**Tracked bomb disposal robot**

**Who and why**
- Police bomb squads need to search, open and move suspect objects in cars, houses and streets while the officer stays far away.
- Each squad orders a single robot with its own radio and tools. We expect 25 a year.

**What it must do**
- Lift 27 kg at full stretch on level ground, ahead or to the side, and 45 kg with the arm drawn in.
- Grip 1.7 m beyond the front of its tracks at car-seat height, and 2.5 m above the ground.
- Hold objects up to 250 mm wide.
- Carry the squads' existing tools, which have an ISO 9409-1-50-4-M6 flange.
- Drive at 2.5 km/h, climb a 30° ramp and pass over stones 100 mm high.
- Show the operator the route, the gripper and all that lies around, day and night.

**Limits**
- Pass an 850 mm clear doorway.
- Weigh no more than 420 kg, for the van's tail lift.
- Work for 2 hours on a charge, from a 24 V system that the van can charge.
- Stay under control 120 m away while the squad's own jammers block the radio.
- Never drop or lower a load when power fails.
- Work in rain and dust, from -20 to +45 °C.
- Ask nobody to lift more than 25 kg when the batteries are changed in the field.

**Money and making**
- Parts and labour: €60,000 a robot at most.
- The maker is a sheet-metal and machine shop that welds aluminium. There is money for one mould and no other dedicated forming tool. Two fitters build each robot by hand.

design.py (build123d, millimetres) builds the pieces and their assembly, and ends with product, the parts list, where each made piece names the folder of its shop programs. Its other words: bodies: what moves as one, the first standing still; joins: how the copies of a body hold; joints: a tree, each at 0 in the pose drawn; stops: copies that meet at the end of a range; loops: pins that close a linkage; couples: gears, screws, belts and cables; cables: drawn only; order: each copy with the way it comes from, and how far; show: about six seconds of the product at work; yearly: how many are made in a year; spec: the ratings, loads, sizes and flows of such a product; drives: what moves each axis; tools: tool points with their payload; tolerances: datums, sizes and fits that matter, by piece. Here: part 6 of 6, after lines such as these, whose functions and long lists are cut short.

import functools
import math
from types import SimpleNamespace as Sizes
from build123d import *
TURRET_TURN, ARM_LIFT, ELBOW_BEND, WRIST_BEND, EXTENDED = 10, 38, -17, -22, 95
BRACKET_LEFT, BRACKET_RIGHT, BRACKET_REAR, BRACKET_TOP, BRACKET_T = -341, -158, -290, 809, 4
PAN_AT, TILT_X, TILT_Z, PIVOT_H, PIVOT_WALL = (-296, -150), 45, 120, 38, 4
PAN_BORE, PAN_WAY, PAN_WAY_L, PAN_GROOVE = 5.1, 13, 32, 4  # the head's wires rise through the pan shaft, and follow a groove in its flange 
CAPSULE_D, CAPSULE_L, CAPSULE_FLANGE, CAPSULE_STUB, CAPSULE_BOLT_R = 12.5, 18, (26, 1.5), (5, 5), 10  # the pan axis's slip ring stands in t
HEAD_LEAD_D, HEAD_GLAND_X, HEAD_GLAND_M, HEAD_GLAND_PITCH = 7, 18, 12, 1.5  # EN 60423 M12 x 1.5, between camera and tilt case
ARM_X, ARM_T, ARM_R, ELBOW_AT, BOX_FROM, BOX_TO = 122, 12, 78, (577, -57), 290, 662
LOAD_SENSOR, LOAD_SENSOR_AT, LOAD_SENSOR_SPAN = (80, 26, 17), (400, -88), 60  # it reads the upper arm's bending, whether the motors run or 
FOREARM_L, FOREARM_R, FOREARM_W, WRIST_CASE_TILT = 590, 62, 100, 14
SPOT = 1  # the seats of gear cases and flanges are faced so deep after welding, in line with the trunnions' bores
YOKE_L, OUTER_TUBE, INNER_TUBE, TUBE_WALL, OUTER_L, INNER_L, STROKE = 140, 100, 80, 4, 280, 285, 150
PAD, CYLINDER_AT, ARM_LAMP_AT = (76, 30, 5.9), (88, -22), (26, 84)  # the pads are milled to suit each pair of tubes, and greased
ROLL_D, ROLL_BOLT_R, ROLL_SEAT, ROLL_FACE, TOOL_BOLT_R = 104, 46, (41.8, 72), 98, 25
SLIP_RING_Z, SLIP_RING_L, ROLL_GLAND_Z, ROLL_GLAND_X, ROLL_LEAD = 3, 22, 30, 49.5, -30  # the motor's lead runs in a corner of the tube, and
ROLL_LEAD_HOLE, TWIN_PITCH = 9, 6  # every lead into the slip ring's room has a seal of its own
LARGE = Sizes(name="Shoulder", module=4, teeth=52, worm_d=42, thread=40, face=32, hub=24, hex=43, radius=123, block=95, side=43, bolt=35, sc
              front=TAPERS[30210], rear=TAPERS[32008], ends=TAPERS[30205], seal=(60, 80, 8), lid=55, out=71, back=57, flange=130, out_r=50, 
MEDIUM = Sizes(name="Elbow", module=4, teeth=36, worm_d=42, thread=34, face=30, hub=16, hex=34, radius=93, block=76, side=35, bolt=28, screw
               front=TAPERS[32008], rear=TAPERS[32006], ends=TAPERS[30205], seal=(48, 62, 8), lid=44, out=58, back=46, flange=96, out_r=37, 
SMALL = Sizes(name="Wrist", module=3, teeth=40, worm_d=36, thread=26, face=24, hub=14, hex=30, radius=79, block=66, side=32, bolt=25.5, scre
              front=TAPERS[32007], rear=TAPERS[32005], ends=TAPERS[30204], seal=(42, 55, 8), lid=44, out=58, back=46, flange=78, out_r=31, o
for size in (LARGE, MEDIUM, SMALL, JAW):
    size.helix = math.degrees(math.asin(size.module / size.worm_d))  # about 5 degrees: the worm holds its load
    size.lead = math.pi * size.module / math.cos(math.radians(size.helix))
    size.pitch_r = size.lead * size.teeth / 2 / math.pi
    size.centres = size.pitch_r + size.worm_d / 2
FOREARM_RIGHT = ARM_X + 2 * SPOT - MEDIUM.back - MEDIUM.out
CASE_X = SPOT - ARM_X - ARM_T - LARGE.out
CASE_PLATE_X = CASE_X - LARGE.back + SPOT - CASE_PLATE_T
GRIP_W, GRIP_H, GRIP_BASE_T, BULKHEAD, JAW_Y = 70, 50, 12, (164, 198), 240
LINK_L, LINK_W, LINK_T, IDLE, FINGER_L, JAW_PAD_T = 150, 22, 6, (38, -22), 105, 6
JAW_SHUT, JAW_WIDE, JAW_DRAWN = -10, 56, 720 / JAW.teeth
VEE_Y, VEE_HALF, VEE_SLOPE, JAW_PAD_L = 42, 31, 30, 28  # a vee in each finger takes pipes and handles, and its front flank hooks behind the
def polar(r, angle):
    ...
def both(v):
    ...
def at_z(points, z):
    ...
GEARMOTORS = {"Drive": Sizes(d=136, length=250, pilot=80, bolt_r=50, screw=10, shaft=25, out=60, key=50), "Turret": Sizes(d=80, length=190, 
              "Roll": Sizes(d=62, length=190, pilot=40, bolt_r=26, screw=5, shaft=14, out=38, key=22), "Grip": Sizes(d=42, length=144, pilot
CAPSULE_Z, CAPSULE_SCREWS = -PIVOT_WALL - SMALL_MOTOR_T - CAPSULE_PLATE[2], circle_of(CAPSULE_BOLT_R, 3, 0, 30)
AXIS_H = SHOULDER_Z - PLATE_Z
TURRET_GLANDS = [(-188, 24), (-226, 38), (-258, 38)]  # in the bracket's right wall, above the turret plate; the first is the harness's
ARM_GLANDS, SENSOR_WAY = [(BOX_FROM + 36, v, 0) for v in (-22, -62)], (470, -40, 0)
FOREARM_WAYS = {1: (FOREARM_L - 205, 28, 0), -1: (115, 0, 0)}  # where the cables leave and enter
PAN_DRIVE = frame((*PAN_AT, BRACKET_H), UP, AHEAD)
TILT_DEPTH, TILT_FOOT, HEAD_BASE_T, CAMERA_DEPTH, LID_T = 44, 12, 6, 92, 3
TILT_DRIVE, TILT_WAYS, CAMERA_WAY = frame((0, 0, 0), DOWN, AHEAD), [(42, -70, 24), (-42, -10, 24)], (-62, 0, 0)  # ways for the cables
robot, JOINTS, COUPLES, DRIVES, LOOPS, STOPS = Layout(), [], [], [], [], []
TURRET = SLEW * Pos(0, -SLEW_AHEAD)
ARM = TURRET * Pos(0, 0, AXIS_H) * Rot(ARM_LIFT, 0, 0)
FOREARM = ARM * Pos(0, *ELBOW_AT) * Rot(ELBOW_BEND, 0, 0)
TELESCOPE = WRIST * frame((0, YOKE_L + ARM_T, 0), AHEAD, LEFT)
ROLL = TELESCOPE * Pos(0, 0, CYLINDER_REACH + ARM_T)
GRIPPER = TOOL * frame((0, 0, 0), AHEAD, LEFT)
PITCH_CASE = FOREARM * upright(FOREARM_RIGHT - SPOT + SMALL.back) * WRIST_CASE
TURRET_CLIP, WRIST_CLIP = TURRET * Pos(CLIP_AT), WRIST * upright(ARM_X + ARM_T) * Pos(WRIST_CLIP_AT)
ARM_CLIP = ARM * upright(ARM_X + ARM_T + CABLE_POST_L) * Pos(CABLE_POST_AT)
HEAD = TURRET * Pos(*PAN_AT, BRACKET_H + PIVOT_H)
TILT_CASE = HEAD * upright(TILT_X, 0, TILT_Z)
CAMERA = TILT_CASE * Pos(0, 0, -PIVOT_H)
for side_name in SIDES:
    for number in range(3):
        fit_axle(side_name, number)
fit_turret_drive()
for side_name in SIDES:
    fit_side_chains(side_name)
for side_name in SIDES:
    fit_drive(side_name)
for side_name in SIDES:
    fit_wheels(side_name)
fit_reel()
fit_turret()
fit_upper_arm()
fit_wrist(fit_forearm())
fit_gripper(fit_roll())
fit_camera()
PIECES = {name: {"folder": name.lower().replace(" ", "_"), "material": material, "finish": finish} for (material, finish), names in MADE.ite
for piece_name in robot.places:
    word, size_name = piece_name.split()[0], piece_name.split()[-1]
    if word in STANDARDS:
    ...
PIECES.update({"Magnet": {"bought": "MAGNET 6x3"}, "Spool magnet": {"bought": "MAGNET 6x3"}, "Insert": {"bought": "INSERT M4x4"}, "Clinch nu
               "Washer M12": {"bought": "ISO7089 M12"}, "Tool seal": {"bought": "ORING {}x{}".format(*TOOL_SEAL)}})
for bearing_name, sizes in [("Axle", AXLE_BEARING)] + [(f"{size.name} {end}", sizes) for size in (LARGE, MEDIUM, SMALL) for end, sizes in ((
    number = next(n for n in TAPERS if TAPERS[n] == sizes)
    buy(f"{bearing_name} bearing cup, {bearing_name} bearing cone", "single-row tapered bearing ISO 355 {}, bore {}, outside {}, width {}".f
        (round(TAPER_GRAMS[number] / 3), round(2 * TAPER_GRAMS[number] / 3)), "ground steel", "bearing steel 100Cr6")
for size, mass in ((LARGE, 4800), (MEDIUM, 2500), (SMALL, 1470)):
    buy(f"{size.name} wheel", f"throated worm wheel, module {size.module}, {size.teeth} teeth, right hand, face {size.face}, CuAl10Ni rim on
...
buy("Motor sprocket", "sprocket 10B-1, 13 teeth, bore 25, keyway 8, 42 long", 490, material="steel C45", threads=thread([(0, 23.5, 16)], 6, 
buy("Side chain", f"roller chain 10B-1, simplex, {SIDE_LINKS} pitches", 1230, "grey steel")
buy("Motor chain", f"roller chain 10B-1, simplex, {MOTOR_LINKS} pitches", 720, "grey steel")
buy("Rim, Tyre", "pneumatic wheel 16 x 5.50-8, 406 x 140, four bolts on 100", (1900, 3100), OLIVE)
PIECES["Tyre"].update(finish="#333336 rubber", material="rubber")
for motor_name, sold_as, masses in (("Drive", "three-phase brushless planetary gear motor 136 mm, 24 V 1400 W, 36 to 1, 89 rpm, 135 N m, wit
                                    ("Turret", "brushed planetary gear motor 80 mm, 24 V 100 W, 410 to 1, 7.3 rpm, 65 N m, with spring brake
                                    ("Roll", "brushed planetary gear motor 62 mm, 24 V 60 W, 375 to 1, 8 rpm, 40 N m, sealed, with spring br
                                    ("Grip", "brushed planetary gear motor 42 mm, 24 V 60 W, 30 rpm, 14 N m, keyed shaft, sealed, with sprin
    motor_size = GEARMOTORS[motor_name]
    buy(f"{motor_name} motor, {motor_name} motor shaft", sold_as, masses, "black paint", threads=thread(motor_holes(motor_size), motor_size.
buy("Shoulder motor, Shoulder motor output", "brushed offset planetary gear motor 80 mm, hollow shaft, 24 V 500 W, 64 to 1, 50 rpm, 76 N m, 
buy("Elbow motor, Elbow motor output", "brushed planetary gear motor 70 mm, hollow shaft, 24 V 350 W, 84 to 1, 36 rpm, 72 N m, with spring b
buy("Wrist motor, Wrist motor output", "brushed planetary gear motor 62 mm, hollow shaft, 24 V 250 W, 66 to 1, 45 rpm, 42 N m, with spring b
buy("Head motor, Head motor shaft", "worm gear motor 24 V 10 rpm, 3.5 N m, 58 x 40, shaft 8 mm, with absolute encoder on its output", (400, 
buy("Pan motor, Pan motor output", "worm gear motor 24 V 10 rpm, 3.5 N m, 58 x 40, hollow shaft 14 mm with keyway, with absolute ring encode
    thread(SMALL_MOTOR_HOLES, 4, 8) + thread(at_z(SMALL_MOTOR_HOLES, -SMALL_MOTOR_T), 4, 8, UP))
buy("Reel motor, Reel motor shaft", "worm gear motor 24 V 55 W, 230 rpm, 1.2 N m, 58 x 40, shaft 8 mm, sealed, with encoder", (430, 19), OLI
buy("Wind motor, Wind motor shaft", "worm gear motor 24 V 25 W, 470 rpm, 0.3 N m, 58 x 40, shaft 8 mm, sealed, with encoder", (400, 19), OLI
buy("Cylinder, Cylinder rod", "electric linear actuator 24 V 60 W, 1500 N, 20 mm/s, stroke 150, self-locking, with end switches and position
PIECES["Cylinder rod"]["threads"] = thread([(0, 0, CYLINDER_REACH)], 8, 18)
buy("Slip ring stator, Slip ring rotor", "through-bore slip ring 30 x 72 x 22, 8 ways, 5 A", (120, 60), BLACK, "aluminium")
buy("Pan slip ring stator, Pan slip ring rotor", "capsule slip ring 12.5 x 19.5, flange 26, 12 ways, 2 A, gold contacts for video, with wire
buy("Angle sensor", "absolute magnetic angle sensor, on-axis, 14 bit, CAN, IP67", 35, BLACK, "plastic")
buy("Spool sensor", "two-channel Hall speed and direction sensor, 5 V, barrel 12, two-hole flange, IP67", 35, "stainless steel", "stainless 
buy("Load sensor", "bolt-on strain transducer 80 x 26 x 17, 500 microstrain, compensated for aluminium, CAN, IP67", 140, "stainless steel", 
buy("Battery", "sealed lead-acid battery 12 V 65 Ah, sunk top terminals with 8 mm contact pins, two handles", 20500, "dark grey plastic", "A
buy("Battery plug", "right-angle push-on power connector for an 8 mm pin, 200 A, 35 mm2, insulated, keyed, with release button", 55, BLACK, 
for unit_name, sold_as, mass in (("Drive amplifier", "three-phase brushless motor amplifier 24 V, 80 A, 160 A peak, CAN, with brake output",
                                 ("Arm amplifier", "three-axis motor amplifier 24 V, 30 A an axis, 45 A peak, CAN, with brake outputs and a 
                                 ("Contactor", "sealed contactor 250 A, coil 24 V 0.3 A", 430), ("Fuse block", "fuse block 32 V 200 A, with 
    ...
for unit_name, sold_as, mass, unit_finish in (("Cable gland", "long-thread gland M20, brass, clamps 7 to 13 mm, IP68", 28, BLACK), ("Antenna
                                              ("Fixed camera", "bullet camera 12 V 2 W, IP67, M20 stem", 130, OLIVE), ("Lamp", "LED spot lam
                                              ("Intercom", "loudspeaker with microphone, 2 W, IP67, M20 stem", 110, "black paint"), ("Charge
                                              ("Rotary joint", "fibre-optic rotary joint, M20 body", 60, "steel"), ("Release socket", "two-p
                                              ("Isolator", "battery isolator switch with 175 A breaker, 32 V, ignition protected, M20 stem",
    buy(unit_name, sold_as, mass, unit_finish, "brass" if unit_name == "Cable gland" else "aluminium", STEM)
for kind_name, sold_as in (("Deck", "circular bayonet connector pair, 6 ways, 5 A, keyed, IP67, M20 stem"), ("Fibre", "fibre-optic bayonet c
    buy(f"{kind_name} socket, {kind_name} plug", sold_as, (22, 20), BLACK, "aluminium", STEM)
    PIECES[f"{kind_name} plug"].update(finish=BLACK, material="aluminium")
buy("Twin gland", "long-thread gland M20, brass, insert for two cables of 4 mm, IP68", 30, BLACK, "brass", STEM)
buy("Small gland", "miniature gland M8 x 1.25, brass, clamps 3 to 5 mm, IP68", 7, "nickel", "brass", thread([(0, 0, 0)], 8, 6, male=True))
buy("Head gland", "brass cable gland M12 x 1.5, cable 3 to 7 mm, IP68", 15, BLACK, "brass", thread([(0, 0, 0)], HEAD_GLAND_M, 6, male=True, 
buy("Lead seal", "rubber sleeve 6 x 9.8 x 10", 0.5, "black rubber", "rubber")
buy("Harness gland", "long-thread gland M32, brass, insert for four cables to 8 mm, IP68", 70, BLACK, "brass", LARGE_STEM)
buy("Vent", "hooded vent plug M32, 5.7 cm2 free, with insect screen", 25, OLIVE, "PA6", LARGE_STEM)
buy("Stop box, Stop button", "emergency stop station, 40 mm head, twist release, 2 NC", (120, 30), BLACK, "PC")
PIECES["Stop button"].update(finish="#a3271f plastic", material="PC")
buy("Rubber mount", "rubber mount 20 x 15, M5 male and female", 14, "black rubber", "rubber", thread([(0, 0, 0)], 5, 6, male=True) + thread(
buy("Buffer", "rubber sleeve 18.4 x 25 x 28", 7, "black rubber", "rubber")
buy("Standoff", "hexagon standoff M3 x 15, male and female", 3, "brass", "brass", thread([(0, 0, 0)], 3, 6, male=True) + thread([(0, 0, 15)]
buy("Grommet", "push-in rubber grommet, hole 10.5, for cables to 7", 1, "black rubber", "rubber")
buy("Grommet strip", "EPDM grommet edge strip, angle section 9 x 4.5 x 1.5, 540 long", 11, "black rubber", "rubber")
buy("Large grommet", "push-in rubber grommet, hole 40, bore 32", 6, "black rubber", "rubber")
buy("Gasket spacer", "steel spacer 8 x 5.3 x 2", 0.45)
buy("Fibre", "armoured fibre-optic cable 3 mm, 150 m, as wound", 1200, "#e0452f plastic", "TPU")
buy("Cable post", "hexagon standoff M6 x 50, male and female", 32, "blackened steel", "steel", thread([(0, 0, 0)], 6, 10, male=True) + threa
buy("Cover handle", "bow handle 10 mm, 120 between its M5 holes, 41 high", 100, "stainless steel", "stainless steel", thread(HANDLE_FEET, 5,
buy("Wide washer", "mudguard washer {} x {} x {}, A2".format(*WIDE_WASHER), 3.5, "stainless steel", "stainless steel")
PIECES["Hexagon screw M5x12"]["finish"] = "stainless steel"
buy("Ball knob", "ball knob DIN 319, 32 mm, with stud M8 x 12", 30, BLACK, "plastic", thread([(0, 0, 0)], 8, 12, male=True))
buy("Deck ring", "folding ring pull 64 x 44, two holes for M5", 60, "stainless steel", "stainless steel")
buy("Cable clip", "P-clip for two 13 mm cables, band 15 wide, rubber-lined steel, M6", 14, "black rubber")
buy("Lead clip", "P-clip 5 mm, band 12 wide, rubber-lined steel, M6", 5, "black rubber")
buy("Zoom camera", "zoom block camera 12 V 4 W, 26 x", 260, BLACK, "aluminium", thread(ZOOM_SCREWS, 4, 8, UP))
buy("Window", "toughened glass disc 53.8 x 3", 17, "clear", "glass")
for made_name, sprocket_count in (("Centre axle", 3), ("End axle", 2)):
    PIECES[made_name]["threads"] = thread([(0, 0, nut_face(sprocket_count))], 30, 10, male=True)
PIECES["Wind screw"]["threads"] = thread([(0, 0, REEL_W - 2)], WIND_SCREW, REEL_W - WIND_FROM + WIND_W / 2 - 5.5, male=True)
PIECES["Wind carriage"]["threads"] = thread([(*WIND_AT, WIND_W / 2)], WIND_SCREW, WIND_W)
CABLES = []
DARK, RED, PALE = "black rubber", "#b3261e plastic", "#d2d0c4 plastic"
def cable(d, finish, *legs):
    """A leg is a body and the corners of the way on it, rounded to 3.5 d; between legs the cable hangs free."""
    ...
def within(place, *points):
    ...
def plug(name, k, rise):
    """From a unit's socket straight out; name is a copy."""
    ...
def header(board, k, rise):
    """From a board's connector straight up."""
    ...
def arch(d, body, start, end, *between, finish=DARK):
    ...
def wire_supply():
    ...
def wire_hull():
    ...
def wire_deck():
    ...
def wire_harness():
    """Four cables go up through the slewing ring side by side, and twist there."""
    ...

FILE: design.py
def wire_turret():
    """Each lead leaves its socket straight for its plug's length."""
    upper, lower = [(BRACKET_RIGHT - 6, y, z) for y, z in TURRET_GLANDS[1:]]
    on, bottom = lambda *points: within(TURRET, *points), AXIS_H + LARGE.block - 160
    arch(7, "turret", plug("Arm amplifier-1", 0, 52), header("Axis board", 0, 46), *on((-337, -45, 50)))
    arch(10, "turret", plug("Arm amplifier-1", 7, 82), on((CASE_X, -244, bottom), (CASE_X, -244, 20)))
    arch(5, "turret", plug("Arm amplifier-1", 1, 94), on((CASE_X - 18, -208, bottom), (CASE_X - 18, -208, 8)), *on((-291, -208, 8)))
    arch(9, "turret", plug("Arm amplifier-1", 5, 64), on(upper, (-240, *upper[1:])))
    arch(9, "turret", plug("Arm amplifier-1", 6, 64), on(upper))
    arch(7, "turret", header("Axis board", 1, 46), on(lower, (-335, *lower[1:])))
    arch(4, "turret", header("Axis board", 5, 36), on(lower, (-306, *lower[1:])), *on((-306, 40, 62), (-306, -215, 66)))
    arch(4, "turret", plug("Camera hub-1", 1, 40), on(lower, (-321, *lower[1:])), *on((-321, -115, 219), (-321, -262, 200)))
    arch(3, "turret", on((CASE_PLATE_X + 1, 0, AXIS_H), (-286, 0, AXIS_H)), header("Axis board", 2, 32), *on((-286, 24, 72), (-323, 24, 72)))
    arch(4, "turret", header("Axis board", 3, 35), within(TURRET * PAN_DRIVE, (18, 10, -20), (70, 10, -20)), *on((-306, -35, 205)))
    back = CAPSULE_Z - CAPSULE_FLANGE[1]
    stator = lambda x, out: within(TURRET * PAN_DRIVE, (x, 0, back), (x, 0, back - 12), (x, out, back - 12), (35, out, back - 12))
    arch(3, "turret", plug("Camera hub-1", 2, 40), stator(1.5, 25))
    arch(3, "turret", header("Axis board", 4, 42), stator(-1.5, 37))
    groove, (front, level, depth) = 1.5 - PAN_GROOVE, TILT_WAYS[0]
    gland = HEAD_GLAND_X, 0, HEAD_BASE_T
    # The rotor's twelve wires of 0.8 lie flat in the groove, two deep, and are drawn so thick as far as the gland
    cable(2, DARK, ("camera pan", *within(HEAD, (0, 0, CAPSULE_Z + CAPSULE_L + CAPSULE_STUB[1] - PIVOT_H), (0, 0, groove), (HEAD_GLAND_X, 0, groove), gland)))
    # From the gland they run in a polyurethane sleeve. Both ends of this dark lead turn with the head
    cable(HEAD_LEAD_D, DARK, ("camera pan", *within(HEAD, gland, *at_z([gland, (HEAD_GLAND_X, 80), (70, 130), (125, 90)], TILT_Z + level)), *within(TILT_CASE, (front + 24, level, depth), (20, level, depth))))
    cable(5, DARK, ("camera pan", *within(TILT_CASE, (-20, -10, 24), (-46, -10, 24))), ("camera tilt", *within(CAMERA, (-105, -10, 62), (-135, -6, 60), (-135, 0, 20), (-62, 0, 20), (-62, 0, -50), (-25, 0, -50))))
    cable(3, DARK, ("camera tilt", *within(CAMERA, (-20, 26, -56), (-20, 55, -56))))


def wire_arm():
    side, lane = ARM_X + ARM_T, FOREARM_RIGHT - FOREARM_W - 20
    for k, ((y, z), (along, up, _)) in enumerate(zip(TURRET_GLANDS[1:], ARM_GLANDS)):
        cable(13, PALE, ("turret", *within(TURRET, (BRACKET_RIGHT - 6, y, z), (-95 + 10 * k, y, z)), *within(TURRET_CLIP, (-42 + 12 * k, -18, 21.5 - 13 * k), (90, -18, 21.5 - 13 * k)), *within(TURRET, (215 + 8 * k, -100 - 8 * k, 34 - 13 * k), (290 + 14 * k, -10, 52 - 8 * k), (288 + 14 * k, 70, 90))),
              ("shoulder", *within(ARM_CLIP, (-14, -18, 8.5 + 13 * k), (24, -18, 8.5 + 13 * k)), *within(ARM, (209 + 14 * k, along, up), (ARM_X + 2, along, up))))
    (along, up, _), (_, low, _), (way_y, way_z, _) = *ARM_GLANDS, SENSOR_WAY
    motor_x, motor_z = ARM_X + SPOT - MEDIUM.back, ELBOW_AT[1] + MEDIUM.centres - MEDIUM.motor_d / 2
    cable(9, DARK, ("shoulder", *within(ARM, (ARM_X + 2, along, up), (motor_x + 22, along, up), (motor_x + 10, along, motor_z + 2))))
    cable(4, DARK, ("shoulder", *within(ARM, (side + 1, *ELBOW_AT), (side + 17, *ELBOW_AT), (side + 17, way_y, way_z), (motor_x, way_y, way_z), (motor_x, way_y, motor_z))))
    cable(4, DARK, ("shoulder", *within(ARM, (ARM_X - LOAD_SENSOR[2], *LOAD_SENSOR_AT), (motor_x, *LOAD_SENSOR_AT), (motor_x + 22, along, up), (ARM_X + 2, along, up))))
    (out_y, out_z, _), (in_y, _, _) = FOREARM_WAYS[1], FOREARM_WAYS[-1]
    inside = lambda dz: within(FOREARM, (lane, in_y - 70, dz - 58), (lane, in_y - 14, dz), (lane + 56, in_y + 14, dz), (lane + 56, out_y, out_z + dz))
    wrist_motor = lambda x, angle: within(PITCH_CASE * Pos(x, SMALL.centres, 0) * Rot(angle, 0, 0), (0, 2 - SMALL.motor_d / 2, 0))
    cable(9, DARK, ("shoulder", *within(ARM, (ARM_X + 2, along, up), (lane, along + 14, up - 10), (lane, 470, -140))), ("elbow", *inside(-8.5), *within(FOREARM, (32, out_y, out_z - 8.5)), *wrist_motor(205, 25)))
    cable(4, DARK, ("elbow", *within(FOREARM, (FOREARM_RIGHT - 14, FOREARM_L, 0), (-25, FOREARM_L, 0), (-25, out_y + 12, out_z), (64, out_y + 12, out_z)), *wrist_motor(186, 0)))
    reach = lambda k: [("shoulder", *within(ARM, (ARM_X + 2, along, low), (lane - 9 - 4 * k, along - 9 * k, low), (lane - 9 - 4 * k, 470, -126 + 11 * k))),
                       ("elbow", *inside(0.5 + 8 * k), *within(FOREARM, (150 - 20 * k, out_y, out_z + 0.5 + 8 * k), (275 - 45 * k, out_y + 130, 10 + 20 * k), (262 - 45 * k, out_y + 185, 5 + 20 * k)))]
    coil = [(-112 + x, y, -226 + 10 * k) for k in range(1, 18) for x, y in [polar(45, 180 + 60 * k)]]  # three turns give the telescope its stroke
    cable(9, PALE, *reach(0), ("wrist pitch", *within(WRIST_CLIP, (-40, -18, 21.5), (40, -18, 21.5))), ("extension", *within(ROLL, (-157, 0, -262), (-157, 0, -240), *coil, (-157, 0, -30), (-150, 0, ROLL_GLAND_Z), (-37, 0, ROLL_GLAND_Z))))
    cable(7, PALE, *reach(1), ("wrist pitch", *within(WRIST_CLIP, (-40, -18, 8.5), (52, -18, 8.5)), *within(TELESCOPE, (-142, -72, 25), (CYLINDER_AT[0], -72, 25), (CYLINDER_AT[0], CYLINDER_AT[1] - 22, 25))))
    cable(6, DARK, ("extension", *within(ROLL, (-21, -21, -150), (ROLL_LEAD, ROLL_LEAD, -130), (ROLL_LEAD, ROLL_LEAD, ROLL_GLAND_Z - 8), (-25, -22, ROLL_GLAND_Z + 3))))
    for x, back, y in zip(both(ARM_LAMP_AT[0]), (-40, -32), both(TWIN_PITCH / 2)):
        cable(4, DARK, ("extension", *within(ROLL, (x, ARM_LAMP_AT[1], -ARM_T), (x, ARM_LAMP_AT[1], back), (94 - y, ARM_LAMP_AT[1], back), (94 - y, y, ROLL_GLAND_Z), (37, y, ROLL_GLAND_Z))))
    cable(4, DARK, ("wrist roll", *within(ROLL, (0, 21, 33), (0, 0, 33), (0, 0, ROLL_FACE + BULKHEAD[0] - GEARMOTORS["Grip"].length))))


# Electrics
# 24 V: two 12 V 65 Ah blocks in series. Plus goes through the isolator, a 175 A breaker, to the fuse block, and minus to that block's return bar. The hull carries no current.
#   These leads, and the loop through the contactor to the block's switched side, are single cores of 35 mm2 (Ø11). The block's breakers are electronic: they are reset over CAN, and nothing is opened for it.
#   To change the blocks: isolator off, the cover's five plugs out, cover off, the four battery plugs pulled, clamp off.
#   Switched, 100 A each, two single cores of 16 mm2 (Ø9) -> drive amplifier (80 A, 160 A peak) -> three more, the phases U, V and W, to its brushless motor,
#     and a Ø6 lead to the brake and to the encoder, whose commutation tracks time the phases. All other motors are brushed, and have two cores.
#   Switched, 15 A, 2 x 1.5 mm2 (Ø7) -> turret amplifier (10 A) -> turret motor, brake and encoder.
#   Switched, 70 A, two single cores of 10 mm2 (Ø8) through the ring -> arm amplifier in the camera bracket, which limits and guards each of its outputs:
#     shoulder motor, 25 A on 2 x 4 mm2 (Ø10), with a Ø5 lead to its brake and encoder;
#     elbow motor, 18 A, and wrist pitch motor, 13 A, on 2 x 2.5 mm2 each, with brakes, encoders, angle sensors and the load sensor, in the upper pale cable;
#     15 A on 2 x 1.5 mm2 (Ø7) -> axis board.
#   Axis board -> lower pale cable, 0.75 mm2 a core: cylinder with its potentiometer, roll motor with its encoder, and over the slip ring the grip motor with its encoder,
#     each on a bridge that limits it to 3.2 A; the roll and grip brakes behind a 1 A fuse each. The gripper is zeroed by shutting it.
#     The roll slip ring's 8 ways of 5 A: grip motor 2, its encoder 4, its brake 2.
#   Axis board -> pan motor and, over the pan slip ring, tilt motor (0.8 A), with their absolute encoders; and the shoulder's angle sensor.
#   Unswitched: 20 A, 2 x 2.5 mm2 (Ø8) <- charge socket. 10 A (Ø5) -> converter, and on to the main board, which makes its own 5 V.
# 12 V, 5 A: converter -> radio with the intercom, video unit, front camera and lamp. The video unit's Ø8 cable takes 12 V, video and the zoom line through the ring to the camera hub,
#   which serves the head's camera and lamp over the pan slip ring and the dark lead, and the arm's in the lower pale cable.
# The pan slip ring's 12 ways of 2 A: tilt motor 2, its encoder 3, camera's 12 V, lamp's 12 V, their return (0.85 A), video 2, zoom line 2.
# CAN: main board -> tilt sensor, video unit, fuse block, drive and turret amplifiers -> Ø4 through the ring -> arm amplifier -> axis board, angle sensors and load sensor.
#   Each CAN header of both boards has a TVS array beside it.
# Commands reach the main board by two ways: radio -> serial port, or fibre -> rotary joint -> video unit's converter -> Ø4 -> CAN. The fibre goes first; with neither, the board drops the contactor.
# The main board drives the reel and wind motors and reads their encoders. It counts the spool's turns and their sense by the spool sensor (Ø4, 5 V), and moves the carriage 3 mm for each:
#   the carriage stands when the spool does, however the clutch slips.
# The main board switches the contactor's coil. The stop button lies in series with that coil: tracks, turret, arm and head lose power
#   and the brakes close; the main board senses this and stops the reel, while radio and video stay on.
# The release socket feeds both drive brakes through diodes in their amplifiers, on spare cores of the CAN lead.
# Plugs and branch points aren't drawn
wire_supply()
wire_hull()
wire_deck()
wire_harness()
wire_turret()
wire_arm()

product = {
    "name": "Tracked bomb disposal robot",
    "yearly": 25,
    "pieces": PIECES,
    "bodies": robot.bodies,
    "joins": robot.joins,
    "joints": JOINTS,  # each axis has its whole range; where two together would bring the arm onto the vehicle, the controller stops them
    "stops": STOPS,
    "couples": COUPLES,
    "loops": LOOPS,
    "drives": DRIVES,
    # Each dowelled pair is lined up on a mandrel and screwed or clamped together; one is drilled and reamed through the other's holes, and the two are marked as a set
    "tolerances": {"together": [["Shoulder case", "Case plate"], ["Shoulder shaft", "Left arm plate"], ["Cross tube", "Left arm plate"], ["Cross tube", "Right arm plate"], ["Elbow case", "Right arm plate"],
                                ["Elbow shaft", "Right forearm cheek"], ["Wrist case", "Right forearm cheek"], ["Wrist shaft", "Right yoke plate"]]},
    # With its payload at full stretch to the side, the centre of mass lies 263 from the middle: 27 inside the wheels' planes, and 78 inside the treads' edges, about which the robot would tip.
    # The controller weighs the load by the load sensor and the joints' angles, and reads the slope from the tilt sensor. It stops any move of tracks, turret or arm that would take
    # the plumb line of the centre of mass over 275 from the middle, so a heavier load or a cross-fall shortens the reach to the side.
    "tools": [{"on": "Grip bulkhead-1", "at": list((GRIPPER * Pos(0, JAW_Y + LINK_L + VEE_Y, 0)).position), "payload_kg": 27}],  # at full stretch, on level ground; 45 kg close in
    "cables": CABLES,
    "order": robot.steps[0],
    "show": [{"move": {"right drive": 120, "left drive": 120, "reel": 360, "wind screw": 720, "camera pan": 50}, "seconds": 1},
             {"move": {"turret": -45, "shoulder": 14, "elbow": -25, "wrist pitch": 4, "camera pan": 0, "camera tilt": 25, "gripper": JAW_WIDE - JAW_DRAWN}, "seconds": 1.5},
             {"move": {"shoulder": -8, "extension": STROKE - EXTENDED, "wrist roll": 90}, "seconds": 1},
             {"move": {"gripper": -15}, "seconds": 0.7},
             {"move": {"turret": 45, "shoulder": 55, "elbow": -60, "wrist pitch": 20, "extension": -EXTENDED, "wrist roll": 0, "camera tilt": -10}, "seconds": 1.8},
             {"move": {"right drive": -60, "left drive": -60, "reel": 0, "wind screw": 0}, "seconds": 1}],
    "spec": {"grams": 380000, "volts": 24, "run_hours": 2},
}
